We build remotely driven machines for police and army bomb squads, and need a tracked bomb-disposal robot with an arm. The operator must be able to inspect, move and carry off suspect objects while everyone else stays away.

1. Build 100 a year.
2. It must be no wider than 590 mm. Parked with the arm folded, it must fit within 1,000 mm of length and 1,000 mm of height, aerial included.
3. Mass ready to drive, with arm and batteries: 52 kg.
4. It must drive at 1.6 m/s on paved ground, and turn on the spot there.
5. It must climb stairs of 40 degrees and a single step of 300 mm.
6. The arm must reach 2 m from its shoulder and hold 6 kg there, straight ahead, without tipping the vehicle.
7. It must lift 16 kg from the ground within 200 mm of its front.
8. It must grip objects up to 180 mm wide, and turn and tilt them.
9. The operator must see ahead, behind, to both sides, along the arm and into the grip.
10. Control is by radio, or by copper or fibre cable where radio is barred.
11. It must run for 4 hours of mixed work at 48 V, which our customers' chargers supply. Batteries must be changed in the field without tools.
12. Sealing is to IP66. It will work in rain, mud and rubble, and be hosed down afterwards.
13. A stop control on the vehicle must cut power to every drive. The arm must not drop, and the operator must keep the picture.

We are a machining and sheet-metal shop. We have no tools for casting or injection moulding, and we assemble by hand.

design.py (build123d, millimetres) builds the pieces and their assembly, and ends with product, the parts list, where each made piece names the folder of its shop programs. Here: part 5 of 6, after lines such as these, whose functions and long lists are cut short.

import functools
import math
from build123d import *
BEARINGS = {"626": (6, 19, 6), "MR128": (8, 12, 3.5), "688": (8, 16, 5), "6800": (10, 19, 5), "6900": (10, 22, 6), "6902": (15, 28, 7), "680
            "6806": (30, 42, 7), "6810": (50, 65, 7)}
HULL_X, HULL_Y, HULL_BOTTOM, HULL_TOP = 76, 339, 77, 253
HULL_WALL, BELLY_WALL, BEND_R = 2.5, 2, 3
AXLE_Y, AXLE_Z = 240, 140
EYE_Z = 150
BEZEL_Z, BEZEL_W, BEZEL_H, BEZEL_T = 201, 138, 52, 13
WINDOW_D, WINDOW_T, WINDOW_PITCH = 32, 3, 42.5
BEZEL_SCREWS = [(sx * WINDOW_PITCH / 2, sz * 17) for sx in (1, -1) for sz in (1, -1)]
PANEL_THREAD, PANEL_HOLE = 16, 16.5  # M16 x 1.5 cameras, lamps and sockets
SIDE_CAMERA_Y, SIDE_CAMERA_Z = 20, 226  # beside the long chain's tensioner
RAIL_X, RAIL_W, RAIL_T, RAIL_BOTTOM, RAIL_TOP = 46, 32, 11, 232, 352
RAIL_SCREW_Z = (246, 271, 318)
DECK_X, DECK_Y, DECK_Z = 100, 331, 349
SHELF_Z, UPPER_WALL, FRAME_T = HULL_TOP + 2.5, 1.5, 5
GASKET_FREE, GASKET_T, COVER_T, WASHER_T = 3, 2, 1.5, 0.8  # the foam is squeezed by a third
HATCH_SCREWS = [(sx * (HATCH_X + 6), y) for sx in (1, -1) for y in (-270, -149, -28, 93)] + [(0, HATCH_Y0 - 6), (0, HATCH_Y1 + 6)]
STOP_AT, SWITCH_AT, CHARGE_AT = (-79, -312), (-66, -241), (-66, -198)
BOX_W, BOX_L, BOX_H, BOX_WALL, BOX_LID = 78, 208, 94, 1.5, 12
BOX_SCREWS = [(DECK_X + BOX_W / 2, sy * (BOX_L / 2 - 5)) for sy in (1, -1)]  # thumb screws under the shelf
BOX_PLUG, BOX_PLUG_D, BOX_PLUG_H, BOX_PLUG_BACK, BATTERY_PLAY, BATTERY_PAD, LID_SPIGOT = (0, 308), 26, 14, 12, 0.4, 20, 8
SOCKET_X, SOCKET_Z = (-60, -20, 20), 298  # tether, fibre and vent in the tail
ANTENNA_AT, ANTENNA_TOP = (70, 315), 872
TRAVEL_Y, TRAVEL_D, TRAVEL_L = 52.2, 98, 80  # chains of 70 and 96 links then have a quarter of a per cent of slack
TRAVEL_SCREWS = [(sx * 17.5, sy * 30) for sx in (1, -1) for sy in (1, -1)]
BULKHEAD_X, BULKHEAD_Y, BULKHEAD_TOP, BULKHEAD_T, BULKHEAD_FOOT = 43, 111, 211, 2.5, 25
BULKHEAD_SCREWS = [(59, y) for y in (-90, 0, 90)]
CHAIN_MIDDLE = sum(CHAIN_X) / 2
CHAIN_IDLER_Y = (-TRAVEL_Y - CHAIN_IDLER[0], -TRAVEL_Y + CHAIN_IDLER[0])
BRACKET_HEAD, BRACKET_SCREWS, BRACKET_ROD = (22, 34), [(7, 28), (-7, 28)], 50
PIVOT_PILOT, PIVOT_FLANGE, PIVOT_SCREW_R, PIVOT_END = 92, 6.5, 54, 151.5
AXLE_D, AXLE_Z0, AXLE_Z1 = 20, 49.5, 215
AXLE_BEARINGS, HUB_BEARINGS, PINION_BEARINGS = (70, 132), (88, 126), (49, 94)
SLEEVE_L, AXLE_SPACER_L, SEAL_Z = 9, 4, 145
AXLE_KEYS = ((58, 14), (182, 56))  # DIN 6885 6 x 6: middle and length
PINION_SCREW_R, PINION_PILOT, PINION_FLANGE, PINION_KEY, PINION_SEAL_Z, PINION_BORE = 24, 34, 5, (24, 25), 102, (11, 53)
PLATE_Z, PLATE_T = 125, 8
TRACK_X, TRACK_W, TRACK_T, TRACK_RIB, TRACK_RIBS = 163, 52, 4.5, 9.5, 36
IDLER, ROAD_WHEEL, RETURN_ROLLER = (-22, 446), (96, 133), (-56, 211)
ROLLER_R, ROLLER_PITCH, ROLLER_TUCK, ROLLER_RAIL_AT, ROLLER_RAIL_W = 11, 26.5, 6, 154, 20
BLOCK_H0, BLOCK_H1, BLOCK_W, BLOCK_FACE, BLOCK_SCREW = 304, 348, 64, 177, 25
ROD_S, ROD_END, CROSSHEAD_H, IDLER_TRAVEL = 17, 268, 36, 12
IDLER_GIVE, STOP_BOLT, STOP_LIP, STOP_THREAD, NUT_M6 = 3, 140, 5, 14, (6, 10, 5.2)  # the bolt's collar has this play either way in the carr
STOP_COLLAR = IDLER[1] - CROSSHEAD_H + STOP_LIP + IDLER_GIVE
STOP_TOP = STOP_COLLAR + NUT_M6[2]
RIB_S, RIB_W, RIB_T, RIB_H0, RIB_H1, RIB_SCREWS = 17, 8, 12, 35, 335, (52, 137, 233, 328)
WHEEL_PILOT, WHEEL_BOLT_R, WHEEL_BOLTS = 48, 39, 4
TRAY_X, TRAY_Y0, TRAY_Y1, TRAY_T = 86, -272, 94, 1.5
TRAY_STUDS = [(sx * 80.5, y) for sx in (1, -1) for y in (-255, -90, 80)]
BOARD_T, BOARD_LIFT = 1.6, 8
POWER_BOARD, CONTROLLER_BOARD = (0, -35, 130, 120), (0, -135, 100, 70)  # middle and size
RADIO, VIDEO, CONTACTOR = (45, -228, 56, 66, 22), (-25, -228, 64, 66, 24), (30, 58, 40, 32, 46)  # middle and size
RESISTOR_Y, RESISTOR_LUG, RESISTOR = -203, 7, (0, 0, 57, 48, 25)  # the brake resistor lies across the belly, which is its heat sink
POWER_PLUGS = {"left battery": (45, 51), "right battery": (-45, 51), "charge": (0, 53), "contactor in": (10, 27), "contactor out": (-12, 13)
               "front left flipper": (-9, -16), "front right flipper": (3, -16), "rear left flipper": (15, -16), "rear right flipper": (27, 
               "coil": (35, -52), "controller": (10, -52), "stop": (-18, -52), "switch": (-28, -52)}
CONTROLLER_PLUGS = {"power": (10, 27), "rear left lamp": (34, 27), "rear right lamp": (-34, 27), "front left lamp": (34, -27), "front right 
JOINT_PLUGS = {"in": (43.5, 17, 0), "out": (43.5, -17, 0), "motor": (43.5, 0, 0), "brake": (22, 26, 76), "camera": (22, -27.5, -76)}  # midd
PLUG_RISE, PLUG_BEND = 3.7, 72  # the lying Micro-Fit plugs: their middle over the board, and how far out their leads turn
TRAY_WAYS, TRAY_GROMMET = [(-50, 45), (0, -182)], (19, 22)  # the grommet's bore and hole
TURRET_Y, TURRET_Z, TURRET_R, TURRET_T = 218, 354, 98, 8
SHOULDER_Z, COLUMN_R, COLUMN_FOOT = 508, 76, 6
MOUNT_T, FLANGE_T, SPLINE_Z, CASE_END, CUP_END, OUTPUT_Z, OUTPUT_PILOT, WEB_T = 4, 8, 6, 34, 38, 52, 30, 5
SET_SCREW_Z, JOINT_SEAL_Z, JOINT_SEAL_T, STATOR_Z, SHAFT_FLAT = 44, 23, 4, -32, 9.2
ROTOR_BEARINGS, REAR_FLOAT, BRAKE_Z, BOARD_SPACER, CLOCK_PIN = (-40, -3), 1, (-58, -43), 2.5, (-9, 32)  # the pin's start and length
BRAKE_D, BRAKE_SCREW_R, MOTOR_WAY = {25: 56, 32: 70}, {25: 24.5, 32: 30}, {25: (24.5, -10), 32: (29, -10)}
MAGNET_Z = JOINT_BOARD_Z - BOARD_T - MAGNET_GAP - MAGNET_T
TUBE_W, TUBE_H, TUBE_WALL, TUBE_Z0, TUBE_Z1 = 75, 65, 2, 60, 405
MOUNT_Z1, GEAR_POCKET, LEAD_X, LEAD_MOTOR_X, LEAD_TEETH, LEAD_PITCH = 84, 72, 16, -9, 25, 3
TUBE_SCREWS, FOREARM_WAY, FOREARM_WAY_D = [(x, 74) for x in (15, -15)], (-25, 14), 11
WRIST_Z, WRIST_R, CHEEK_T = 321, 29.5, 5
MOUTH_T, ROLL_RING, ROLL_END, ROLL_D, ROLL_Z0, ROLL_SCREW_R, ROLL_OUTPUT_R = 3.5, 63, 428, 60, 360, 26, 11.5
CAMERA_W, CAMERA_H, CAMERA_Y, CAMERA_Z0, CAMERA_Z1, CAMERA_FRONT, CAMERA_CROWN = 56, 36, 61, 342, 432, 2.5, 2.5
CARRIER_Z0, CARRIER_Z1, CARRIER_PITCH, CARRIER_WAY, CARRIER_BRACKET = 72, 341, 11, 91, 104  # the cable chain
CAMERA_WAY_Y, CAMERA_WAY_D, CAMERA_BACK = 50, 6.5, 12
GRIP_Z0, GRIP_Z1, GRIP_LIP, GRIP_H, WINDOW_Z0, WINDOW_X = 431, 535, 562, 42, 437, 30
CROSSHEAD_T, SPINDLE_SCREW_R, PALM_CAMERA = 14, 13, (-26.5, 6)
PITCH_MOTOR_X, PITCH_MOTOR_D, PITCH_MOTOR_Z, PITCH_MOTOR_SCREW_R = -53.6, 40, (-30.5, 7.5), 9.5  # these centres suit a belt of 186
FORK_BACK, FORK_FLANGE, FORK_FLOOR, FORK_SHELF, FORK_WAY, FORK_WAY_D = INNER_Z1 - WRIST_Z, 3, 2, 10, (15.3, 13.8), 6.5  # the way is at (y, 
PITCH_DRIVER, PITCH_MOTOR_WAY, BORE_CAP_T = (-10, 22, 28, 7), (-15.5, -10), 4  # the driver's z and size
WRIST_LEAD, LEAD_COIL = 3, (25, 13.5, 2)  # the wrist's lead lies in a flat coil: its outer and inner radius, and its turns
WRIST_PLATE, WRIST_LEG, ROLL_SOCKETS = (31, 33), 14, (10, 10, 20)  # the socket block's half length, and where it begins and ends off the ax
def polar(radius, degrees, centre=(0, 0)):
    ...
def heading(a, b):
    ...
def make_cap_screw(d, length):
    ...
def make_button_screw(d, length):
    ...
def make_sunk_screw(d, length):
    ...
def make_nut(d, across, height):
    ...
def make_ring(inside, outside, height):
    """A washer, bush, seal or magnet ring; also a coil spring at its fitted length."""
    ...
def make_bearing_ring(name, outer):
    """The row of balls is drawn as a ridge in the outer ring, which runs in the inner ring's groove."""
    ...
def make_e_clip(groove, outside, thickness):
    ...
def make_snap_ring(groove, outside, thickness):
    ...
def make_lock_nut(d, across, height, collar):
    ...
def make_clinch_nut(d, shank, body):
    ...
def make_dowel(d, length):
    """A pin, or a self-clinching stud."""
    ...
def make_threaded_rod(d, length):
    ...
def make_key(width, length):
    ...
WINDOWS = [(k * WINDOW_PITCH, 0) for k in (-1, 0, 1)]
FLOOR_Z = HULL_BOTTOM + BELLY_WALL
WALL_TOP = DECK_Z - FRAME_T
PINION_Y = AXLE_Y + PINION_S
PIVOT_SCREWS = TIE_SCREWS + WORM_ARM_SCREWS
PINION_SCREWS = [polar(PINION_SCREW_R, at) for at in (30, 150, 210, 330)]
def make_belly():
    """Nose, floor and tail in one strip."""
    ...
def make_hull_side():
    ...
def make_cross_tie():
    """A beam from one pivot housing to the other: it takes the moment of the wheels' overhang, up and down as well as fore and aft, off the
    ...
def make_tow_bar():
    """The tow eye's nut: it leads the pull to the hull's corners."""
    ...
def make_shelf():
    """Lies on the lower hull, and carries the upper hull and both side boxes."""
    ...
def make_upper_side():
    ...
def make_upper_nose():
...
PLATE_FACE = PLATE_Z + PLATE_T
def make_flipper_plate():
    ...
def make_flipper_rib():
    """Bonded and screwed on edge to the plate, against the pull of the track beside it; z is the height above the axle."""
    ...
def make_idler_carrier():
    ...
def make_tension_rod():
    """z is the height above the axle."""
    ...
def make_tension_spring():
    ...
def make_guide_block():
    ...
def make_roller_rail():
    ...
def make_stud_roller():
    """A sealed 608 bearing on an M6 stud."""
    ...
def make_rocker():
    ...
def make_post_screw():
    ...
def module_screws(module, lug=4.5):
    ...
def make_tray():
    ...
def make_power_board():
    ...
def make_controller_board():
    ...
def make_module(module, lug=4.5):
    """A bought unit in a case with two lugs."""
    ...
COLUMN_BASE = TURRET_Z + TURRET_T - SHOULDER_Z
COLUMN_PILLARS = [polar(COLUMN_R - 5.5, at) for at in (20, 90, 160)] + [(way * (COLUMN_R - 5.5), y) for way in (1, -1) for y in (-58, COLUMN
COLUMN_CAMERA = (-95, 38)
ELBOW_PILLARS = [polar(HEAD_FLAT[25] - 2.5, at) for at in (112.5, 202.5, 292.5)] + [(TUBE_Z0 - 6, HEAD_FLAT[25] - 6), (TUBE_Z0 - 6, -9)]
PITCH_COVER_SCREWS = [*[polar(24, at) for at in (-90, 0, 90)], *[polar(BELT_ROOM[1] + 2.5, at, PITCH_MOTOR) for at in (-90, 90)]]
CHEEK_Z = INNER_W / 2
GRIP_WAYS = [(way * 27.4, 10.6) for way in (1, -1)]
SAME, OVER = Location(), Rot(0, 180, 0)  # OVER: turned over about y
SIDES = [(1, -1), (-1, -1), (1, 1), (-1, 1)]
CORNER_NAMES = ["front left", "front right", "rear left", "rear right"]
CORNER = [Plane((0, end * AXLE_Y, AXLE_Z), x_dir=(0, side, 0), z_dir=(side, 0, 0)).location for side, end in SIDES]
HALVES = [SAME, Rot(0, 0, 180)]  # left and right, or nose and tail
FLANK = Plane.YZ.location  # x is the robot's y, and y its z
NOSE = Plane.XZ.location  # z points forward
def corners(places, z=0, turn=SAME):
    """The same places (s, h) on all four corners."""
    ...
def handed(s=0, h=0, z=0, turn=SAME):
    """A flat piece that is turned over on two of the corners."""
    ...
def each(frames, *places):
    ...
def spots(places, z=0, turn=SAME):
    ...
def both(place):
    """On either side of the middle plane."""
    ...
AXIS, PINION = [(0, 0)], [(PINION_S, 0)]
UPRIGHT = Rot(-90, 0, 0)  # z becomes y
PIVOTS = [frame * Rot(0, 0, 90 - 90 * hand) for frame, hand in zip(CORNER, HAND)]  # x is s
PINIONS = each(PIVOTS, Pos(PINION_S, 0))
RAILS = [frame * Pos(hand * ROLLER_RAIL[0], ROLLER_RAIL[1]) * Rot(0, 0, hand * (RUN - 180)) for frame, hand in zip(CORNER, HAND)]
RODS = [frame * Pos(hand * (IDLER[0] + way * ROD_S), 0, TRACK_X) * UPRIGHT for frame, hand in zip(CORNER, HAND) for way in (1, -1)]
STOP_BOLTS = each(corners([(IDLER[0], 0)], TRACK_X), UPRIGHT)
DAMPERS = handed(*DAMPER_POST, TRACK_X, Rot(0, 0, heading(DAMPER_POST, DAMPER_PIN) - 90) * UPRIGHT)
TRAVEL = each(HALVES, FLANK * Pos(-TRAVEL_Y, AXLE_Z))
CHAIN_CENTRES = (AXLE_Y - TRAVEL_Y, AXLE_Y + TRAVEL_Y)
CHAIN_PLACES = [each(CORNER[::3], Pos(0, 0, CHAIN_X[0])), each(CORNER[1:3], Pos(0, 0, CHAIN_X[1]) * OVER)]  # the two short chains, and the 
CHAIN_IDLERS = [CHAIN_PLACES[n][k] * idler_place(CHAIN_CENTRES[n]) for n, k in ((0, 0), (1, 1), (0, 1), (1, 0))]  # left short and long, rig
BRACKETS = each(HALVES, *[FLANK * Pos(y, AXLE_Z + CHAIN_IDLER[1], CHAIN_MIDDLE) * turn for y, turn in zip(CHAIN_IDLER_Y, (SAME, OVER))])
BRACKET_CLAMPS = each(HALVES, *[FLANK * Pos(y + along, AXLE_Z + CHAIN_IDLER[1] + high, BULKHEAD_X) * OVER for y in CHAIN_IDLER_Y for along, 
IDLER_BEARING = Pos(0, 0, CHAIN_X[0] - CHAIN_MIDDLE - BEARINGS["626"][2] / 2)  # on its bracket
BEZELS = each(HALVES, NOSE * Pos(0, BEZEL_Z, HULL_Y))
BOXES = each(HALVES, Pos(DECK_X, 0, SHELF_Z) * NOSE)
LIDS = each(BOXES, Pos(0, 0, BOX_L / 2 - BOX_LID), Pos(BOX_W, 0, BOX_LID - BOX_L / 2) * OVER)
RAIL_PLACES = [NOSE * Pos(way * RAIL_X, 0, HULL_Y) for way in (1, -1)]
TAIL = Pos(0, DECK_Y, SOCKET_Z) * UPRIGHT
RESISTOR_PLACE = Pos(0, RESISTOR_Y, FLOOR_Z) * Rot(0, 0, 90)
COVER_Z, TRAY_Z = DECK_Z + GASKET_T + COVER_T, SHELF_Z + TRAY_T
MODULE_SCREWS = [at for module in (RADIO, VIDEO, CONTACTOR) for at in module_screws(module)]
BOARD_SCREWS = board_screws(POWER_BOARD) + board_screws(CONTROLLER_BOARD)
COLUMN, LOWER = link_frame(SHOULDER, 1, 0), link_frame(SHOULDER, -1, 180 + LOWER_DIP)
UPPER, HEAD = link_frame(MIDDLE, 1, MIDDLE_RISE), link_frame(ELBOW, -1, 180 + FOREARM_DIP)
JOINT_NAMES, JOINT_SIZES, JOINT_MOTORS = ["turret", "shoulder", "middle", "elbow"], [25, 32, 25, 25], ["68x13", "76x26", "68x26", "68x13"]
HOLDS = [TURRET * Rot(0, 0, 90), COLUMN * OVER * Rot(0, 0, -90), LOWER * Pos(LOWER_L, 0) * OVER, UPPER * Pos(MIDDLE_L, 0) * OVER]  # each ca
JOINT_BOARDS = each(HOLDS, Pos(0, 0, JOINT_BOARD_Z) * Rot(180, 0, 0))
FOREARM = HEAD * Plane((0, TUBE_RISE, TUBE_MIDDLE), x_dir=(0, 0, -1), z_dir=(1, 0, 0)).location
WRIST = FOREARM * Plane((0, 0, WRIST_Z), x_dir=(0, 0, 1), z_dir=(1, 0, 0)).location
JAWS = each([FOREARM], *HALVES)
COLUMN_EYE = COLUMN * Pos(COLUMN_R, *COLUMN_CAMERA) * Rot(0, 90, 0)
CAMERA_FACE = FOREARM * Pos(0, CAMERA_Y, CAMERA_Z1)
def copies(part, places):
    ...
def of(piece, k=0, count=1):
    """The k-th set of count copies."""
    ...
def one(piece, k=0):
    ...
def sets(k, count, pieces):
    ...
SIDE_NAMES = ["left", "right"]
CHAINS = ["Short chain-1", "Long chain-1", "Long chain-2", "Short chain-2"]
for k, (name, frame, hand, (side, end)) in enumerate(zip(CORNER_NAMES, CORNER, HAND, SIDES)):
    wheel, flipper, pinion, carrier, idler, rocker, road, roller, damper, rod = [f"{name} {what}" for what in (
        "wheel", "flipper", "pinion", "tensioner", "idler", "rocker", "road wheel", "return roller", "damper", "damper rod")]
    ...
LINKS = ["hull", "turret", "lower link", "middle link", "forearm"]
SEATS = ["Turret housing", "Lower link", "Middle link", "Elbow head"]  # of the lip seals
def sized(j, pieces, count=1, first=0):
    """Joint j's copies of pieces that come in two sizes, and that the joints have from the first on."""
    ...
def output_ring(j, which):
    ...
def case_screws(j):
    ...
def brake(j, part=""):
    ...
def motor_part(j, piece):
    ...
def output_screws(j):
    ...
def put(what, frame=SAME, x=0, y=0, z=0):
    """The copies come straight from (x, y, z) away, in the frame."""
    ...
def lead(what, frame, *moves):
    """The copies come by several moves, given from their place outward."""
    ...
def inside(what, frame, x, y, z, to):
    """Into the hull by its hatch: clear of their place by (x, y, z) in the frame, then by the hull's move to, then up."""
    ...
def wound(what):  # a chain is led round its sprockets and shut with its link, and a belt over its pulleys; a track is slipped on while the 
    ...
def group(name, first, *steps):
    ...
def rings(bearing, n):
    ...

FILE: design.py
def wheel_steps(k, n):
    """Bearings, axle, discs and caps of an idler (n = 0) or a road wheel."""
    frame, w = CORNER[k], 2 * k + n
    caps = [one("Idler cap", k), one("Wheel cap", k)] if n == 0 else of("Wheel cap", k + 2, 2)
    return [put(rings("Wheel bearing", 2 * w + 1), frame, z=-15), put(of("Wheel axle", w), frame, z=40), put(rings("Wheel bearing", 2 * w), frame, z=30),
            put(of("Wheel disc", 2 * w), frame, z=25), put(of("Wheel disc", 2 * w + 1), frame, z=-25), put(caps[:1], frame, z=20), put(caps[1:], frame, z=-20)]


def pivot_steps(k):
    name, frame = CORNER_NAMES[k], CORNER[k]
    unit = lambda what: [f"@{name} {what}"]
    yield group(f"{name} pivot", of("Pivot housing", k), put(rings("Axle bearing", k), frame, z=-25), put(of("Axle", k), frame, z=110), put(rings("Tyre bearing", k), frame, z=100),
                put(of("Axle seal", k), frame, z=90), put(of("Sleeve", k), frame, z=90), put(of("Axle spacer", k), frame, z=-40), put(sets(k, 1, "Sprocket key, Wheel key"), frame, y=80),
                put(of("Axle sprocket", k), frame, z=-25), put(of("Axle washer", 2 * k), frame, z=-10), put(of("Axle screw", 2 * k), frame, z=-25))
    yield put(of("Pivot drum", k), frame, z=80)
    yield put(unit("pivot"), frame, z=80)
    yield put(of("Pivot screw", k, 6), frame, z=140)
    yield wound([CHAINS[k]])


def flipper_steps(k):
    name, frame, screws, rollers = CORNER_NAMES[k], CORNER[k], of("Plate screw", k, 5) + of("Post screw", k, 2), of("Roller", k, 16)
    unit = lambda what: [f"@{name} {what}"]
    yield group(f"{name} hub", of("Flipper hub", k), put(rings("Hub bearing", 2 * k), frame, z=-15), put(rings("Hub bearing", 2 * k + 1), frame, z=15))
    yield put(unit("hub"), frame, z=135)
    yield put(of("Hub ring", k), frame, z=90)
    yield group(f"{name} frame", of("Flipper plate", k), put(of("Flipper rib", k), frame, z=20), put(of("Rib screw", k, 4), frame, z=30),
                group(f"{name} rail", of("Roller rail", k), put(rollers[::2], frame, z=20), put(rollers[1::2], frame, z=-35)), put(unit("rail"), frame, z=30),
                group(f"{name} tensioner unit", of("Idler carrier", k), put(of("Tension rod", k, 2), z=-30),
                      group(f"{name} stop", of("Stop bolt", k), put(of("Stop bolt collar", k), z=15)), put(unit("stop"), frame, z=30), *wheel_steps(k, 0),
                      put(of("Tension spring", k, 2), z=-150), put(of("Guide block", k), z=-90), put(of("Stop nut", k), z=-40), put(of("Stop bolt head", k), z=-25),
                      put(of("Rod clip", k, 2), RODS[2 * k], y=-40)), put(unit("tensioner unit"), frame, z=70),
                put(of("Pivot post", k, 2) + of("Roller post", k), frame, z=70), put(screws, frame, z=-25), put(of("Damper spacer", 2 * k + 1), frame, z=30),
                group(f"{name} suspension", of("Rocker", k), put(of("Rocker bush", k), frame, z=25), *wheel_steps(k, 1),
                      group(f"{name} damper unit", sets(k, 1, "Damper, Damper rod"), put(of("Damper spring", k), DAMPERS[k], z=-70), lead(of("Damper collar", k), DAMPERS[k], (0, 0, 1.1), (-30, 0, 0))),
                      put(unit("damper unit"), DAMPERS[k], z=-40), put(of("Damper pin", k), frame, z=45)),
                put(unit("suspension"), frame, z=60), put(of("Damper spacer", 2 * k), frame, z=30), put(of("Post cap", k, 2), frame, z=30),
                group(f"{name} roller unit", of("Return roller", k), put(rings("Roller bearing", 2 * k), frame, z=15), put(rings("Roller bearing", 2 * k + 1), frame, z=-15)),
                put(unit("roller unit"), frame, z=60), put(of("Roller cap", k), frame, z=20))
    yield put(unit("frame"), frame, z=100)
    yield put(of("Hub screw", k, 6), frame, z=100)
    yield put(of("Track sprocket", k), frame, z=80)
    yield group(f"{name} track", of("Track cord", k), {"put": of("Track", k), "in_place": "poured"})
    yield wound(unit("track"))
    yield put(of("Wheel hub", k), frame, z=50)
    yield put(of("Axle washer", 2 * k + 1), frame, z=50)
    yield put(of("Axle screw", 2 * k + 1), frame, z=60)
    yield group(f"{name} tyre", of("Tyre", k), put(of("Rim half", 2 * k), frame, z=60), put(of("Rim half", 2 * k + 1), frame, z=-60))
    yield put(unit("tyre"), frame, z=80)
    yield put(of("Wheel bolt", k, WHEEL_BOLTS), frame, z=70)


def cartridge_steps(j):
    """Builds joint j's cartridge, and screws it to the link that holds it."""
    name, frame = JOINT_NAMES[j], HOLDS[j]
    yield group(f"{name} motor", sized(j, "Motor housing"), put(of("Preload spring", j), frame, z=50), put(rings("Rotor bearing", 2 * j), frame, z=50), put(of("Rotor shaft", j), frame, z=70),
                put(motor_part(j, "Stator") + motor_part(j, "Rotor"), frame, z=60), put(brake(j) + brake(j, " hub"), frame, z=-25), put(of("Brake screw", j, 3), frame, z=-30))
    yield put([f"@{name} motor"], frame, z=-100)
    yield group(f"{name} bearing plate", sized(j, "Bearing plate"), put(rings("Rotor bearing", 2 * j + 1), frame, z=-15), put(of("Rotor bearing ring", j), frame, z=-10), put(of("Clock pin", j), frame, z=25))
    yield put([f"@{name} bearing plate"], frame, z=65)  # an anvil backs the rotor shaft through the brake, so the board comes after it
    yield put(of("Rotor shaft ring", j), frame, z=60)
    yield put(of("Joint board spacer", j, 3), frame, z=-25)
    yield put(of("Joint board", j), frame, z=-25)
    yield put(of("Joint board screw", j, 3), frame, z=-25)
    yield put(sized(j, "Circular spline, Wave generator"), frame, z=60)
    yield put(sized(j, "Gear case", first=1) if j else case_screws(j), frame, z=70)
    yield group(f"{name} output", output_ring(j, "outer") + output_ring(j, "inner"), put(of("Cable tube", j), frame, z=-25), put(sized(j, "Flexspline"), frame, z=-110), put(sized(j, "Cup screw", 8), frame, z=-110))
    yield put([f"@{name} output"], frame, z=125)
    yield put(case_screws(j) if j else of("Turret bearing screw", 0, 8), frame, z=65)
    yield group(f"{name} magnet", of("Magnet hub", j), put(of("Output magnet ring", j), frame, z=10))
    yield put([f"@{name} magnet"], frame, z=-20)


def arm_steps():
    yield group("turret drive", of("Turret housing"), *cartridge_steps(0), put(of("Turret seal"), z=15))
    yield put(["@turret drive"], z=125)
    yield put(of("Turret screw", 0, 8), z=20)
    yield group("turntable", of("Turret plate"), put(of("Column dowel", 0, 2), z=15))
    yield put(["@turntable"], z=20)
    yield put(output_screws(0), z=25)
    yield put(of("Cable hood"), z=20)
    yield put(of("Hood screw", 0, 2), z=35)
    yield put(of("Column"), z=40)
    yield put(of("Column screw", 0, 4), z=25)
    yield put(["Camera-3"], COLUMN_EYE, z=35)
    yield lead(["Panel nut-9"], COLUMN, (-25, 0, 0), (0, 0, 70))
    for j, (link, frame, held, screws) in enumerate(zip(SEATS[1:], (LOWER, UPPER, HEAD), ("Column", "Lower", "Middle"), (len(COLUMN_PILLARS), 12, 12)), 1):
        yield from cartridge_steps(j)
        yield group(link.lower() + " shell", of(link), put(sized(j, "Joint seal", first=1), frame, z=-35), *(forearm_steps() if link == "Elbow head" else ()))
        yield put([f"@{link.lower()} shell"], frame, z=70)
        yield put(output_screws(j), frame, z=35)
        yield put(of(f"{held} cover"), HOLDS[j], z=-20)
        yield put(of(f"{held} cover screw", 0, screws), HOLDS[j], z=-15)
    yield put(of("Elbow cover"), HEAD, z=20)
    yield put(of("Elbow cover screw", 0, len(ELBOW_PILLARS)), HEAD, z=15)


def wrist_steps():
    belt_side, gear_side = lambda what, far=30: put(what, WRIST, z=far), lambda what, far=50: put(what, WRIST, z=-far)
    yield put(sets(0, 1, "Wrist grommet, Pitch driver"), WRIST, x=-35)
    yield gear_side(sets(0, 1, "Pitch motor, Pitch motor shaft"), 65)
    yield belt_side(of("Pitch motor screw", 0, 3))
    yield gear_side(of("Pitch motor cap"), 10)
    yield belt_side(rings("Pitch input bearing", 0))
    yield belt_side(of("Pitch shaft"), 40)
    yield belt_side(sets(0, 1, "Pitch pulley, Motor pulley"))
    yield wound(of("Pitch belt"))
    yield group("belt cover", of("Belt cover"), gear_side(rings("Pulley bearing", 0), 10))
    yield belt_side(["@belt cover"])
    yield belt_side(of("Belt cover screw", 0, len(PITCH_COVER_SCREWS)))
    yield gear_side(sets(0, 1, "Circular spline 17, Wave generator 17"))
    yield put(of("Pitch shaft clip"), WRIST, y=-40)
    yield group("pitch output", of("Pitch case"), gear_side(rings("Pitch bearing", 0), 20), gear_side(of("Pitch seal"), 10),
                group("pitch hub", of("Pitch hub"), gear_side(of("Pitch dowel", 0, 3), 15)), gear_side(["@pitch hub"], 20), belt_side(of("Flexspline 17")), belt_side(of("Pitch cup screw", 0, 6), 40))
    yield gear_side(["@pitch output"])
    yield gear_side(of("Pitch case screw", 0, 8), 55)
    yield gear_side(of("Drive cheek"), 15)
    yield gear_side(of("Pitch output screw", 0, 3), 20)
    yield belt_side(of("Wrist body"), 70)
    yield gear_side(of("Cheek screw", 1, 4), 20)
    yield group("bushed cheek", of("Cheek"), belt_side(of("Wrist bush"), 10))
    yield belt_side(["@bushed cheek"], 15)
    yield belt_side(of("Cheek screw", 0, 4), 20)

def forearm_steps():
    front, back = lambda what, far: put(what, FOREARM, z=far), lambda what, far: put(what, FOREARM, z=-far)
    above, below = lambda what, far=20: put(what, FOREARM, y=far), lambda what, far=20: put(what, FOREARM, y=-far)
    yield group("telescope drive", of("Drive mount"), back(of("Cable sleeve"), 30),
                group("lead screw unit", sets(0, 1, "Lead screw, Lead nut"), back(rings("Lead bearing", 1), 25)), front(["@lead screw unit"], 35), back(rings("Lead bearing", 0), 25),
                front(sets(0, 1, "Telescope motor, Telescope motor shaft"), 35), back(of("Telescope motor screw", 0, 2), 35), back(of("Telescope gear"), 20),
                back(of("Lead gear spacer"), 20), lead(of("Lead gear key"), FOREARM, (0, 4, 0), (0, 0, -20)), back(of("Telescope gear", 1), 20),
                back(of("Lead gear washer"), 10), back(of("Lead gear screw"), 15))
    yield front(["@telescope drive"], 20)
    yield front(of("Mount screw", 0, 4), 220)
    yield front(of("Nut plate"), 230)
    yield front(of("Inner tube"), 220)
    yield above(of("Nut plate screw"))
    yield below(of("Nut plate screw", 1))
    for k in range(4):
        yield from (put(of(piece, k, 2), FOREARM * Rot(0, 0, 90 * k), y=15) for piece in ("Pad shim", "Slide pad"))
    yield front(of("Wiper"), 60)
    yield group("wrist unit", of("Fork block"), *wrist_steps())
    yield front(["@wrist unit"], 50)
    yield put(of("Fork screw", 0, 4), WRIST, z=20)
    yield put(of("Fork screw", 1, 4), WRIST, z=-20)
    yield group("sleeve tube", of("Outer tube"), lead(of("Camera box stud", 0, 4) + of("Cable chain stud"), FOREARM, (0, -12, 0), (0, 0, 90)), below(of("Forearm vent")), above(of("Forearm grommet")),
                above(sets(0, 1, "Cable chain, Chain bracket")), above(of("Cable chain nut")),
                group("wrist camera", of("Camera box"), front(of("Camera insert", 0, 4), 10), back(of("Camera grommet"), 15),
                      group("camera plate", of("Camera front"), front(["Camera-4"], 30), back(["Panel nut-10"], 30)),
                      front(["@camera plate"], 30), front(of("Camera front screw", 0, 4), 15)), above(["@wrist camera"]), above(of("Camera box nut", 0, 4), 60))
    yield front(["@sleeve tube"], 360)
    yield above(of("Tube screw", 0, 2) + of("Chain anchor screw"))
    yield below(of("Tube screw", 1, 2))
    yield group("roll unit", of("Wrist flange"), back(sets(0, 1, "Roll actuator, Roll actuator output"), 35), front(of("Roll actuator screw", 0, 4), 20))
    yield front(["@roll unit"], 60)
    yield front(of("Wrist flange screw", 0, 4), 45)
    yield group("palm", of("Gripper body"), above(of("Finger pin", 0, 4), 60), lead(of("Gripper sleeve", 0, 2), FOREARM, (0, 0, -31), (0, 30, 0)),
                front(of("Gripper sleeve", 2), 60), front(["Camera-5"], 60))
    yield front(["@palm"], 20)
    yield lead(of("Gripper screw", 0, 4), FOREARM, (0, 0, 14), (0, -50, 0))
    yield above(of("Crosshead"), 45)
    yield front(sets(0, 1, "Jaw motor, Jaw spindle"), 120)
    yield lead(of("Jaw motor screw", 0, 1), FOREARM, (0, 0, -12), (0, 30, 0))
    yield lead(of("Jaw motor screw", 1, 1), FOREARM, (0, 0, -12), (0, -30, 0))
    yield group("jaw 1", of("Jaw"), put(of("Jaw pad"), FOREARM, x=-10))
    yield group("jaw 2", of("Jaw", 1), put(of("Jaw pad", 1), FOREARM, x=10))
    for k, frame in enumerate(JAWS):
        yield group(f"crank {k + 1}", of("Outer finger", 2 * k), put(of("Crank pin", k), frame, y=-15))
        yield put([f"@crank {k + 1}"], frame, y=60)
        yield put(of("Outer finger", 2 * k + 1), frame, y=-20)
        yield put(of("Inner finger", 2 * k), frame, y=20)
        yield put(of("Inner finger", 2 * k + 1), frame, y=-20)
        yield put([f"@jaw {k + 1}"], frame, x=60)
        yield put(of("Jaw screw", 2 * k, 2), frame, y=15)
        yield put(of("Jaw screw", 2 * k + 1, 2), frame, y=-15)
    for k, frame in enumerate(JAWS):
        yield put(of("Gripper cover", k), frame, y=-10)
        yield put(of("Gripper cover screw", k, 2), frame, y=-15)


def deck_steps():
    for k, half in enumerate(HALVES):
        yield put(of("Camera", k), half, x=120)
        yield inside(of("Panel nut", 6 + k), half, -25, 0, 0, (0, 0, 10))
    yield group("electronics", of("Tray"), put(of("Standoff", 0, 8) + of("Tray nut", 0, 6) + of("Tray grommet"), z=-15), put(sets(0, 1, "Power board, Controller board, Radio, Video unit, Contactor"), z=20),
                put(of("Board screw", 0, 8) + of("Module screw", 0, 6), z=60))
    yield put(["@electronics"], z=110)
    yield put(of("Tray lock nut", 0, len(TRAY_STUDS)), z=110)
    yield group("gasket", of("Deck gasket"), put(of("Deck collar", 0, len(HATCH_SCREWS)), z=10))
    yield put(["@gasket"], z=30)
    yield group("deck", of("Deck cover"), put(sets(0, 1, "Power switch, Charge socket"), z=35), put(of("Panel nut", 0, 2), z=-35))
    yield put(["@deck"], z=40)
    yield put(of("Deck washer", 0, len(HATCH_SCREWS)), z=10)
    yield put(of("Deck screw", 0, len(HATCH_SCREWS)), z=20)


# ======================================================================== Cables

def cable(d, *runs, colour="black"):
    """Each run is (body, frame, corners ...); the corners are rounded to a little over three diameters."""
    nodes = [(name, (frame * Pos(*p)).position) for name, frame, *points in runs for p in points]
    ways = [(b - a).normalized() for (_, a), (_, b) in zip(nodes, nodes[1:])]
    through = []
    for (name, here), before, after in zip(nodes, ways[:1] + ways, ways + ways[-1:]):
        back = 3.1 * d * math.tan(math.radians(before.get_angle(after)) / 2)
        ends = [(here - before * back, before), (here + after * back, after)] if back > 0.3 else [(here, after)]
        through += [[name, [round(v, 2) for v in p], [round(v, 4) for v in way]] for p, way in ends]
    return {"d": d, "finish": f"{colour} rubber", "through": through}


def in_hull(d, *corners, colour="black"):
    return cable(d, ("hull", SAME, *corners), colour=colour)


def plug(name, z):
    """Up from a plug of the power or the controller board to the height z."""
    board, plugs = (POWER_BOARD, POWER_PLUGS) if name in POWER_PLUGS else (CONTROLLER_BOARD, CONTROLLER_PLUGS)
    x, y = board[0] + plugs[name][0], board[1] + plugs[name][1]
    return [(x, y, SHELF_Z + BOARD_LIFT + BOARD_T + 2), (x, y, z)]


def hull_cables():
    for side, name in zip((1, -1), SIDE_NAMES):
        yield in_hull(9, *plug(f"{name} battery", BOX_PLUG[1]), (side * (DECK_X - BOX_PLUG_BACK), *BOX_PLUG), colour="orange")
        yield in_hull(3, (side * (HULL_X - 22), side * SIDE_CAMERA_Y, SIDE_CAMERA_Z), (side * 40, side * SIDE_CAMERA_Y, SIDE_CAMERA_Z), (side * 47, -95, SIDE_CAMERA_Z), (side * 55, -112, SIDE_CAMERA_Z),
                      (side * 55, -182, SIDE_CAMERA_Z), (2 * side - 4, -180, SIDE_CAMERA_Z), (2 * side - 4, -180, 272), (2 * side - 4, -195, 272))
        yield in_hull(3, *plug(f"front {name} lamp", 298), (side * WINDOW_PITCH, -294, 298), (side * WINDOW_PITCH, -294, BEZEL_Z), (side * WINDOW_PITCH, 22 - HULL_Y, BEZEL_Z))
        yield in_hull(3, *plug(f"rear {name} lamp", 287), (side * 78, -108, 287), (side * 78, 270, 287), (side * WINDOW_PITCH, 298, 287), (side * WINDOW_PITCH, 298, BEZEL_Z), (side * WINDOW_PITCH, HULL_Y - 22, BEZEL_Z))
    top = AXLE_Z + TRAVEL_D / 2
    for name, x in (("contactor in", CONTACTOR[0] + 10), ("contactor out", CONTACTOR[0] - 10)):
        yield in_hull(7, *plug(name, 330), (x, CONTACTOR[1], 330), (x, CONTACTOR[1], TRAY_Z + CONTACTOR[4]), colour="orange")
    yield in_hull(6, *plug("resistor", 320), (5.5, TRAY_WAYS[1][1] - 2, 320), (5.5, TRAY_WAYS[1][1] - 2, FLOOR_Z + RESISTOR[4]), colour="orange")
    yield in_hull(7, *plug("left travel", 328), (-45, 32, 328), (-45, 32, 215), (0, -TRAVEL_Y, 215), (0, -TRAVEL_Y, top), colour="orange")
    yield in_hull(7, *plug("right travel", 320), (-36, TRAVEL_Y, 320), (-36, TRAVEL_Y, top), colour="orange")
    for name, (side, end), (x, y), high, low in zip(CORNER_NAMES, SIDES, ((-57, 31), (-63, 42), (-59, 53), (-48, 59)), (296, 302, 308, 314), (232, 241, 220, 228)):
        yield in_hull(5, *plug(f"{name} flipper", high), (x, y, high), (x, y, low), (side * 23, end * 95, low), (side * 23, end * (PINION_Y - 20), low), colour="orange")
    yield in_hull(3, *plug("coil", 292), (35, CONTACTOR[1] - CONTACTOR[3] / 2, 292))
    yield in_hull(3, *plug("stop", 292), (-70, -110, 292), (*STOP_AT, 292), (*STOP_AT, DECK_Z - 42), colour="red")
    yield in_hull(4, *plug("switch", 303), (*SWITCH_AT, 303), (*SWITCH_AT, COVER_Z - 26))
    yield in_hull(5, *plug("charge", 311), (*CHARGE_AT, 311), (*CHARGE_AT, COVER_Z - 20), colour="orange")
    yield in_hull(5, *plug("controller", 290), *plug("power", 290)[::-1])
    yield in_hull(4, *plug("radio", 296), (40, -205, 296), (40, -205, TRAY_Z + RADIO[4]))
    yield in_hull(4, *plug("video", 298), (-18, -205, 298), (-18, -205, TRAY_Z + VIDEO[4]))
    yield in_hull(4, (30, -240, TRAY_Z + RADIO[4]), (30, -240, 304), (-10, -240, 304), (-10, -240, TRAY_Z + VIDEO[4]), colour="blue")
    yield in_hull(3, (0, 36 - HULL_Y, BEZEL_Z), (0, -285, BEZEL_Z), (0, -285, 272), (0, -261, 272))
    yield in_hull(3, (0, HULL_Y - 36, BEZEL_Z), (0, 293.5, BEZEL_Z), (0, 293.5, 275), (-74, 293.5, 275), (-74, -205, 275), (-57, -205, 275))
    yield in_hull(4, (SOCKET_X[0], DECK_Y - 20, SOCKET_Z), (SOCKET_X[0], 292, SOCKET_Z), (-89, 255, 277), (-89, -225, 277), (-57, -225, 277), colour="blue")
    yield in_hull(3, (SOCKET_X[1], DECK_Y - 20, SOCKET_Z), (SOCKET_X[1], 290, SOCKET_Z), (-82, 262, 268), (-82, -240, 268), (-57, -240, 268), colour="yellow")
    yield in_hull(4, (*ANTENNA_AT, DECK_Z - 20), (*ANTENNA_AT, 272), (89, 255, 272), (89, -215, 272), (73, -215, 272))


def joint_plug(j, name, far, shift=0):
    """The straight run out of a lying plug of joint j's board, far from the socket's middle."""
    x, y, angle = JOINT_PLUGS[name]
    z = -PLUG_RISE if name == "motor" else BOARD_T + PLUG_RISE / (2 if angle else 1)
    return LINKS[j], JOINT_BOARDS[j], (x, y + shift, z), (*polar(far, angle, (x, y + shift)), z)


def backward(run):
    return *run[:2], *run[:1:-1]


def through_joint(j, x, y, lane):
    """Back from the beam between the two bus plugs, in at the rear of the cable tube, and out at the output."""
    over = MAGNET_Z - 4
    return (LINKS[j], HOLDS[j], (PLUG_BEND, -lane, over), (x, y, over), (x, y, -50)), (LINKS[j + 1], HOLDS[j], (x, y, OUTPUT_Z - 4))


def arm_cables():
    far = PLUG_BEND - JOINT_PLUGS["in"][0]
    for n, colour in enumerate(("red", "black", "grey")):
        (x, y), s = polar(2.2, 90 + 120 * n), 3.2 * (n - 1)
        into = lambda j: backward(joint_plug(j, "in", far, s))
        yield cable(3, ("hull", SAME, *[(px + s, py, z) for px, py, z in plug("arm", 298)], (60 + s, 108, 298), (60 + s, 108, 230), (60 + s, TURRET_Y + PLUG_BEND, 230)), into(0), colour=colour)
        onward = [[("turret", HOLDS[0], (x, y, 77 + s)), ("turret", COLUMN, (17 + s, COLUMN_BASE + 17 + s, 66)), into(1)],
                  [("lower link", HOLDS[1], (x, y, 68)), into(2)],
                  [("middle link", HOLDS[2], (x, y, 68)), into(3)],
                  [("forearm", HOLDS[3], (x, y, 68)), ("forearm", FOREARM, (FOREARM_WAY[0] - 3 + s / 3, FOREARM_WAY[1] + s / 1.3, 30), (FOREARM_WAY[0] - x / 2, FOREARM_WAY[1] + s / 1.3, 50),
                                                       (FOREARM_WAY[0] - x / 2, FOREARM_WAY[1] + s / 1.3, MOUNT_Z1), (-19, 16 + s / 1.3, 98), (-19, 16 + s / 1.3, 140), (-17, 11.5, 165))]]
        for j, runs in enumerate(onward):
            yield cable(3, joint_plug(j, "out", far, s), *through_joint(j, x, y, 3.5 + s), *runs, colour=colour)
    for j, (frame, size) in enumerate(zip(HOLDS, JOINT_SIZES)):
        (x, y), z = MOTOR_WAY[size], BRAKE_Z[1] + 1.6
        for d, shift, colour in ((3, -1.5, "yellow"), (2, 1.5, "white")):
            yield cable(d, (LINKS[j], frame, (x - 1.5, y + shift, STATOR_Z), (x - 1.5, y + shift, z), (PLUG_BEND, y + shift, z)), backward(joint_plug(j, "motor", far, -shift - 1.5)), colour=colour)
        socket = joint_plug(j, "brake", 15)
        turn = socket[-1][:2]
        yield cable(2, socket, (LINKS[j], JOINT_BOARDS[j], (*turn, -10), (*polar(BRAKE_D[size] / 2, heading((0, 0), turn)), -10)), colour="blue")
    yield cable(3, joint_plug(1, "camera", 20), ("turret", COLUMN, (-47, COLUMN_CAMERA[0], 60), (30, *COLUMN_CAMERA), (COLUMN_R - 22, *COLUMN_CAMERA)))
    top = TUBE_H / 2 + 4.5
    yield cable(2.5, joint_plug(3, "camera", 13), (LINKS[3], JOINT_BOARDS[3], (PLUG_BEND, -26, 10)), *through_joint(3, 0, 0, -2), ("forearm", HOLDS[3], (0, 0, 70)),
                ("forearm", FOREARM, (FOREARM_WAY[0] - 4, FOREARM_WAY[1], 30), (*FOREARM_WAY, 50), (*FOREARM_WAY, CARRIER_WAY), (0, 23, CARRIER_WAY), (0, top, CARRIER_WAY), (0, top, 318),
                 (0, CAMERA_WAY_Y, 334), (0, CAMERA_WAY_Y, 370), (0, CAMERA_Y, 395), (0, CAMERA_Y, CAMERA_Z1 + CAMERA_FRONT - 22)))
    yield from wrist_cables()


def wrist_cables():
    (z, _, _, high), (outer, inner, turns), flat = PITCH_DRIVER, LEAD_COIL, CHEEK_Z - 1.8
    driver, rear = FORK_BACK + FORK_FLANGE - FORK_FLOOR - high, ROLL_Z0 - WRIST_Z
    coil = [(LEAD_MOTOR_X + x, y, 194 + 1.2 * k) for k in range(18) for x, y in [polar(14, 60 * k)]]
    yield cable(3, ("forearm", FOREARM, (LEAD_MOTOR_X, 0, MOUNT_Z1 + 95), (LEAD_MOTOR_X, 0, 188)), ("inner tube", FOREARM, *coil, (z, -4, 224), (z, -4, WRIST_Z + driver)), colour="grey")
    yield cable(2.5, ("inner tube", WRIST, (driver, 5, z - 8), (driver - 12, 5, z - 8), (driver - 12, *PITCH_MOTOR_WAY), (PITCH_MOTOR_X - 12, *PITCH_MOTOR_WAY)), colour="yellow")
    spiral = [(*polar((outer + (inner - outer) * k / (12 * turns)) / math.cos(math.pi / 12), 90 - 30 * k + 15), flat) for k in range(1, 12 * turns + 1)]
    yield cable(WRIST_LEAD, ("inner tube", WRIST, (driver, 5, z + 6), (driver - 14, 5, z + 6), (driver - 14, *FORK_WAY), (FORK_BACK + 6.5, *FORK_WAY), (FORK_BACK + 16, outer, FORK_WAY[1]), (FORK_BACK + 24, outer, FORK_WAY[1]),
                                            (FORK_BACK + 38, outer, flat), (-7, outer, flat)),
                ("wrist", WRIST, *spiral, (2, inner, flat), (12, inner, CHEEK_Z + 1.7), (rear - 2.8, inner, CHEEK_Z + 1.7), (rear - 2.8, inner, ROLL_SOCKETS[0])), colour="grey")
    for (x, y), end in zip(GRIP_WAYS, (((GRIP_WAYS[0][0], GRIP_WAYS[0][1], 546), (11, GRIP_WAYS[0][1], 546)), ((*GRIP_WAYS[1], GRIP_Z1 - 22),))):
        yield cable(2.5, ("wrist", FOREARM, (x / 16, -ROLL_SOCKETS[1], ROLL_Z0 - 4), (x / 16, 0, ROLL_Z0 - 4), (x / 16, 0, 375)), ("gripper", FOREARM, (x / 16, 0, 444), (x, y, 444), *end), colour="grey")


# Rails. Battery: two 48 V packs, 30 A each on 4 mm2. Each has its fuse and an ideal diode on the power board, so that neither feeds the other, nor the plug of one that is off;
# the charger reaches each through a diode of its own. While the rail's sag shows that one pack feeds it alone, the controller keeps the drives to 30 A.
# Drives: 48 V 60 A behind the contactor, to which two single cores of 10 mm2 go from M5 terminals. Its 12 V coil runs through the stop button.
# The coil's return is a transistor of the controller, which opens it on a stop or a lost link. Only the operator's reset shuts it again, after 22 ohm have charged the rail.
# Run: 12 V, only while that coil is fed. It supplies the gate drivers of each braked motor's bridge and brake, so that a stop lets every brake fall, whatever the rail's voltage.
# Braking: a chopper that lives on the drives' rail puts the brake resistor (17 A, 1 kW) across it from 57.9 V down to 56.2 V. The controller slows a long descent to a mean of 100 W.
# Service: 12 V 5 A from the power board's converter, behind the power switch and a damped filter; the controller board makes its own 3.3 V, and each joint board its own 12 V and 3.3 V.
# Travel motors (21 A peak, fused 20 A, 2.5 mm2, three contacts a pole) and flipper motors (3 A, fused 5 A, 0.5 mm2): own driver and encoder, and in the travel motors the brake's output;
# one cable each to the power board, with 48 V and CAN, and run for the travel motors.
# Turret, shoulder, middle and elbow (10 A peak in the motor, two contacts a phase): the joint board drives the motor (yellow lead) and the brake (blue), and reads the Hall sensors (white) and the output's magnet ring.
# Three leads go from board to board through the cable tubes: +48 V (red), 0 V (black), and CAN with run, the video pair and the palm camera's 12 V (grey).
# The controller keeps the arm to 6 A in all; its 7 A fuse guards the plugs and the thinnest cores, of 0.5 mm2.
# Telescope, wrist pitch, wrist roll and jaws (2 A each): own drivers and encoders, in one chain; a coiled lead takes up the telescope's stroke, and a flat coil behind the cheek the wrist's pitch.
# The pitch driver feeds its motor, brake and encoder (yellow). The jaw motor's and the palm camera's leads twist in the roll actuator's hollow shaft, and end in the sockets on its back.
# Lamps: a transistor on the controller board. Hull cameras, tether and fibre: the video unit. Antenna: the radio.
# Arm cameras: one at a time on the video pair, picked by the joint boards' relays; with none pulled it is the palm's.
CABLES = [*hull_cables(), *arm_cables()]


if __name__ == "__main__":
    cap, button, sunk, bearing = make_cap_screw, make_button_screw, make_sunk_screw, make_bearing_ring
    assembly = Compound(children=[
        Location() * make_belly(),  # Belly-1
        *copies(make_hull_side(), each(HALVES, FLANK * Pos(0, 0, HULL_X - HULL_WALL))),  # Hull side
        Pos(0, 0, HULL_TOP) * make_shelf(),  # Shelf-1
        *copies(make_upper_side(), each(HALVES, FLANK * Pos(0, 0, DECK_X - UPPER_WALL))),  # Upper side
        NOSE * Pos(0, 0, DECK_Y - UPPER_WALL) * make_upper_nose(),  # Upper nose-1
        NOSE * Pos(0, 0, -DECK_Y) * make_upper_tail(),  # Upper tail-1
        Pos(0, 0, WALL_TOP) * make_top_frame(),  # Top frame-1
        Pos(0, 0, DECK_Z) * make_deck_gasket(),  # Deck gasket-1
        Pos(0, 0, DECK_Z + GASKET_T) * make_deck_cover(),  # Deck cover-1
        *copies(make_ring(4.2, 6, GASKET_T), spots(HATCH_SCREWS, DECK_Z)),  # Deck collar
        *copies(make_ring(4.3, 9, WASHER_T), spots(HATCH_SCREWS, COVER_Z)),  # Deck washer
        *copies(button(4, 10), spots(HATCH_SCREWS, COVER_Z + WASHER_T)),  # Deck screw
        *copies(make_bezel(), BEZELS),  # Bezel
        *copies(make_window(), each(BEZELS, *spots(WINDOWS, BEZEL_T - WINDOW_T - 1.5))),  # Window
        *copies(button(4, 8), each(BEZELS, *spots(BEZEL_SCREWS, -BELLY_WALL, OVER))),  # Bezel screw
        *copies(make_bullet(36), BEZELS),  # Driving camera
        *copies(make_bullet(22), each(BEZELS, *spots(WINDOWS[::2]))),  # Lamp
        *copies(make_nose_rail(), RAIL_PLACES),  # Nose rail
        *copies(button(4, 12), each(RAIL_PLACES, Pos(0, RAIL_SCREW_Z[0], RAIL_T - 5))),  # Short rail screw
        *copies(button(4, 20), each(RAIL_PLACES, *[Pos(0, z, RAIL_T - 5) for z in RAIL_SCREW_Z[1:]])),  # Long rail screw
        *copies(make_nut(4, 7, 3.2), each(RAIL_PLACES, *[Pos(0, z, -BELLY_WALL if z < HULL_TOP else DECK_Y - HULL_Y - UPPER_WALL) * OVER for z in RAIL_SCREW_Z])),  # Rail nut
        NOSE * Pos(0, EYE_Z, HULL_Y) * make_tow_eye(),  # Tow eye-1
        NOSE * Pos(0, EYE_Z, HULL_Y - BELLY_WALL) * OVER * make_tow_bar(),  # Tow bar-1
        *copies(make_cross_tie(), PIVOTS[::2]),  # Cross tie
        Pos(*STOP_AT, DECK_Z) * make_stop_button(),  # Stop button-1
        Pos(*STOP_AT, WALL_TOP - 7) * make_ring(22, 28, 7),  # Stop button nut-1
        Pos(*SWITCH_AT, COVER_Z) * make_capped_part(19, 9, 26),  # Power switch-1
        Pos(*CHARGE_AT, COVER_Z) * make_capped_part(22, 15, 20),  # Charge socket-1
        TAIL * Pos(SOCKET_X[0], 0) * make_panel_part(22, 12, 20),  # Tether socket-1
        TAIL * Pos(SOCKET_X[1], 0) * make_panel_part(22, 12, 20),  # Fibre socket-1
        TAIL * Pos(SOCKET_X[2], 0) * make_panel_part(20, 6, 12),  # Vent-1
        Pos(*ANTENNA_AT, DECK_Z) * make_antenna(),  # Antenna-1
        *copies(make_panel_part(20, 5, 22), [*each(HALVES, FLANK * Pos(SIDE_CAMERA_Y, SIDE_CAMERA_Z, HULL_X)), COLUMN_EYE, CAMERA_FACE * Pos(0, 0, CAMERA_FRONT), FOREARM * Pos(*PALM_CAMERA, GRIP_Z1)]),  # Camera
        *copies(make_nut(PANEL_THREAD, 22, 5), [*spots([SWITCH_AT, CHARGE_AT], COVER_Z - COVER_T, OVER), *each([TAIL], *spots([(x, 0) for x in SOCKET_X], -UPPER_WALL, OVER)), Pos(*ANTENNA_AT, WALL_TOP) * OVER,
                                                *each(HALVES, FLANK * Pos(SIDE_CAMERA_Y, SIDE_CAMERA_Z, HULL_X - HULL_WALL) * OVER), COLUMN_EYE * Pos(0, 0, -2.5) * OVER, CAMERA_FACE * OVER]),  # Panel nut
        *copies(make_side_box(), BOXES),  # Side box
        *copies(make_box_lid(), LIDS),  # Box lid
        *copies(button(3, 6), each(LIDS, Pos(BOX_W / 2, BOX_H, -LID_SPIGOT / 2) * UPRIGHT)),  # Lid screw
        *copies(make_thumb_screw(), each(HALVES, *spots(BOX_SCREWS, HULL_TOP, OVER))),  # Box screw
        *copies(make_panel_part(BOX_PLUG_D, BOX_PLUG_H, BOX_PLUG_BACK, 22), each(HALVES, FLANK * Pos(*BOX_PLUG, DECK_X))),  # Battery plug
        *copies(make_ring(22, 28, 7), each(HALVES, FLANK * Pos(*BOX_PLUG, DECK_X - UPPER_WALL - 7))),  # Battery plug nut
        *copies(make_battery(), BOXES),  # Battery
        *copies(make_battery_pad(), each(LIDS, Pos(0, 0, BOX_LID - BOX_WALL - BATTERY_PAD))),  # Battery pad

        Pos(0, 0, SHELF_Z) * make_tray(),  # Tray-1
        *copies(make_dowel(4, 10), spots(TRAY_STUDS, HULL_TOP)),  # Tray stud
        *copies(make_lock_nut(4, 7, 3.2, 5), spots(TRAY_STUDS, TRAY_Z)),  # Tray lock nut
        Pos(*TRAY_WAYS[1], SHELF_Z) * make_grommet(*TRAY_GROMMET, TRAY_T + 2),  # Tray grommet-1
        *copies(make_ring(3, 4.2, BOARD_LIFT), spots(BOARD_SCREWS, SHELF_Z)),  # Standoff
        Pos(*POWER_BOARD[:2], SHELF_Z + BOARD_LIFT) * make_power_board(),  # Power board-1
        Pos(*CONTROLLER_BOARD[:2], SHELF_Z + BOARD_LIFT) * make_controller_board(),  # Controller board-1
        *copies(button(3, 6), spots(BOARD_SCREWS, SHELF_Z + BOARD_LIFT + BOARD_T)),  # Board screw
        Pos(*RADIO[:2], TRAY_Z) * make_module(RADIO),  # Radio-1
        Pos(*VIDEO[:2], TRAY_Z) * make_module(VIDEO),  # Video unit-1
        Pos(*CONTACTOR[:2], TRAY_Z) * make_module(CONTACTOR),  # Contactor-1
        *copies(make_clinch_nut(4, 5.4, 7.9), spots(MODULE_SCREWS, SHELF_Z, OVER)),  # Tray nut
        *copies(button(4, 8), spots(MODULE_SCREWS, TRAY_Z + 2)),  # Module screw
        RESISTOR_PLACE * make_module(RESISTOR, RESISTOR_LUG),  # Brake resistor-1
        *copies(button(4, 10), each([RESISTOR_PLACE], *spots(module_screws(RESISTOR, RESISTOR_LUG), -BELLY_WALL, OVER))),  # Resistor screw
        *copies(make_lock_nut(4, 7, 3.2, 5), each([RESISTOR_PLACE], *spots(module_screws(RESISTOR, RESISTOR_LUG), 2))),  # Resistor nut

        *copies(make_bulkhead(), HALVES),  # Bulkhead
        *copies(make_clinch_nut(5, 6.4, 8.7), each(HALVES, *spots(BULKHEAD_SCREWS, FLOOR_Z + BULKHEAD_T))),  # Bulkhead nut
        *copies(button(5, 8), each(HALVES, *spots(BULKHEAD_SCREWS, HULL_BOTTOM, OVER))),  # Bulkhead screw
        *copies(make_travel_motor(), TRAVEL),  # Travel motor
        *copies(make_travel_shaft(), TRAVEL),  # Travel motor shaft
        *copies(button(4, 10), each(TRAVEL, *spots(TRAVEL_SCREWS, BULKHEAD_X + BULKHEAD_T))),  # Travel motor screw
        *copies(make_motor_sprocket(), TRAVEL),  # Motor sprocket
        *copies(make_ring(5.3, 19, 1.5), each(TRAVEL, Pos(0, 0, 65))),  # Motor washer
        *copies(button(5, 10), each(TRAVEL, Pos(0, 0, 66.5))),  # Motor sprocket screw
        *copies(make_chain(CHAIN_CENTRES[0]), CHAIN_PLACES[0]),  # Short chain
        *copies(make_chain(CHAIN_CENTRES[1]), CHAIN_PLACES[1]),  # Long chain
        *copies(make_chain_idler_bracket(), BRACKETS),  # Chain idler bracket
        *copies(make_chain_idler(), CHAIN_IDLERS),  # Chain idler
        *copies(bearing("626", True), each(BRACKETS, IDLER_BEARING)),  # Chain idler bearing outer
        *copies(bearing("626", False), each(BRACKETS, IDLER_BEARING)),  # Chain idler bearing inner

        *copies(button(6, 16), each(BRACKETS, IDLER_BEARING * Pos(0, 0, BEARINGS["626"][2]))),  # Chain idler screw
        *copies(make_ring(5.3, 10, 1), BRACKET_CLAMPS),  # Bracket washer
        *copies(cap(5, 16), each(BRACKET_CLAMPS, Pos(0, 0, 1))),  # Bracket screw
        *copies(make_threaded_rod(5, BRACKET_ROD), each(BRACKETS, Pos(0, BRACKET_HEAD[1] - 8 + BRACKET_ROD) * UPRIGHT)),  # Bracket rod
        *copies(make_lock_nut(5, 8, 4.7, 6.2), each(HALVES, *spots([(CHAIN_MIDDLE, y) for y in CHAIN_IDLER_Y], BULKHEAD_TOP))),  # Bracket nut
        *copies(make_worm_gearmotor(), corners(PINION)),  # Flipper motor
        *copies(make_worm_output(), PINIONS),  # Flipper motor output
        *copies(make_worm_spacer(), PINIONS),  # Worm spacer

        *copies(make_pinion_housing(), corners(PINION)),  # Pinion housing
        *copies(cap(5, 50), each(corners(PINION), *spots(PINION_SCREWS, HULL_X + PINION_FLANGE))),  # Pinion housing screw
        *copies(make_pinion(), PINIONS),  # Pinion
        *copies(bearing("6902", True), each(PINIONS, *[Pos(0, 0, z) for z in PINION_BEARINGS])),  # Pinion bearing outer
        *copies(bearing("6902", False), each(PINIONS, *[Pos(0, 0, z) for z in PINION_BEARINGS])),  # Pinion bearing inner
        *copies(make_ring(19.6, 28, 4), each(PINIONS, Pos(0, 0, PINION_SEAL_Z))),  # Pinion seal
        *copies(make_e_clip(12, 23, 1.3), each(PINIONS, Pos(0, 0, PINION_BEARINGS[0] - 1.3))),  # Pinion clip
        *copies(make_key(4, PINION_KEY[1]), each(PINIONS, Pos(0, 3.5, PINION_KEY[0]))),  # Pinion key
        *copies(make_pivot_housing(), PIVOTS),  # Pivot housing
        *copies(make_pivot_drum(), PIVOTS),  # Pivot drum
        *copies(cap(5, 20), corners(PIVOT_SCREWS, HULL_X + PIVOT_FLANGE)),  # Pivot screw
        *copies(make_axle(), CORNER),  # Axle
        *copies(bearing("6904", True), corners(AXIS, AXLE_BEARINGS[0])),  # Axle bearing outer
        *copies(bearing("6904", False), corners(AXIS, AXLE_BEARINGS[0])),  # Axle bearing inner
        *copies(bearing("6004", True), corners(AXIS, AXLE_BEARINGS[1])),  # Tyre bearing outer
        *copies(bearing("6004", False), corners(AXIS, AXLE_BEARINGS[1])),  # Tyre bearing inner
        *copies(make_ring(24.4, 42, 6), corners(AXIS, SEAL_Z)),  # Axle seal
        *copies(make_sleeve(), corners(AXIS, AXLE_BEARINGS[1] + 12)),  # Sleeve
        *copies(make_axle_spacer(), corners(AXIS, AXLE_BEARINGS[0] - AXLE_SPACER_L)),  # Axle spacer
        *copies(make_key(6, AXLE_KEYS[0][1]), corners([(0, 6.5)], AXLE_KEYS[0][0])),  # Sprocket key
        *copies(make_key(6, AXLE_KEYS[1][1]), corners([(0, 6.5)], AXLE_KEYS[1][0])),  # Wheel key
        *copies(make_axle_sprocket(), handed(z=CHAIN_MIDDLE, turn=OVER)),  # Axle sprocket
        *copies(make_ring(8.4, 26, 3), each(CORNER, Pos(0, 0, AXLE_Z0 - 3.5), Pos(0, 0, AXLE_Z1 + 0.5))),  # Axle washer
        *copies(cap(8, 16), each(CORNER, Pos(0, 0, AXLE_Z0 - 3.5) * OVER, Pos(0, 0, AXLE_Z1 + 3.5))),  # Axle screw
        *copies(make_flipper_hub(), CORNER),  # Flipper hub
        *copies(bearing("6810", True), each(CORNER, *[Pos(0, 0, z) for z in HUB_BEARINGS])),  # Hub bearing outer
        *copies(bearing("6810", False), each(CORNER, *[Pos(0, 0, z) for z in HUB_BEARINGS])),  # Hub bearing inner
        *copies(make_snap_ring(48.6, 54, 1.5), corners(AXIS, HUB_BEARINGS[1] + 7)),  # Hub ring

        *copies(make_flipper_plate(), handed(z=PLATE_Z + PLATE_T / 2)),  # Flipper plate
        *copies(button(5, 16), corners(HUB_SCREWS, PLATE_FACE)),  # Hub screw
        *copies(button(6, 20), corners(PLATE_SCREWS, PLATE_Z, OVER)),  # Plate screw
        *copies(make_post_screw(), corners(POSTS, PLATE_Z, OVER)),  # Post screw
        *copies(make_flipper_rib(), corners([(RIB_S, 0)], PLATE_FACE + RIB_T / 2, UPRIGHT)),  # Flipper rib
        *copies(button(4, 20), corners([(RIB_S, h) for h in RIB_SCREWS], PLATE_FACE + RIB_T)),  # Rib screw
        *copies(make_roller_rail(), RAILS),  # Roller rail
        *copies(make_stud_roller(), each(each(RAILS, *spots(ROLLERS, TRACK_X)), *both(Pos(0, 0, ROLLER_RAIL_W / 2)))),  # Roller
        *copies(make_guide_block(), corners([(IDLER[0], 0)])),  # Guide block
        *copies(make_idler_carrier(), corners([IDLER], TRACK_X)),  # Idler carrier
        *copies(make_tension_rod(), RODS),  # Tension rod
        *copies(make_tension_spring(), each(RODS, Pos(0, 0, BLOCK_H1))),  # Tension spring
        *copies(make_threaded_rod(6, STOP_BOLT), each(STOP_BOLTS, Pos(0, 0, STOP_TOP))),  # Stop bolt
        *copies(make_nut(*NUT_M6), each(STOP_BOLTS, Pos(0, 0, STOP_COLLAR))),  # Stop bolt collar
        *copies(make_nut(*NUT_M6), each(STOP_BOLTS, Pos(0, 0, STOP_TOP - STOP_BOLT))),  # Stop bolt head
        *copies(make_nut(6, 10, 3), each(STOP_BOLTS, Pos(0, 0, BLOCK_H0) * OVER)),  # Stop nut
        *copies(make_e_clip(6, 12, 0.7), each(RODS, Pos(0, 0, ROD_END + 3) * Rot(0, 0, 90))),  # Rod clip
        *copies(make_rocker(), handed(z=TRACK_X)),  # Rocker
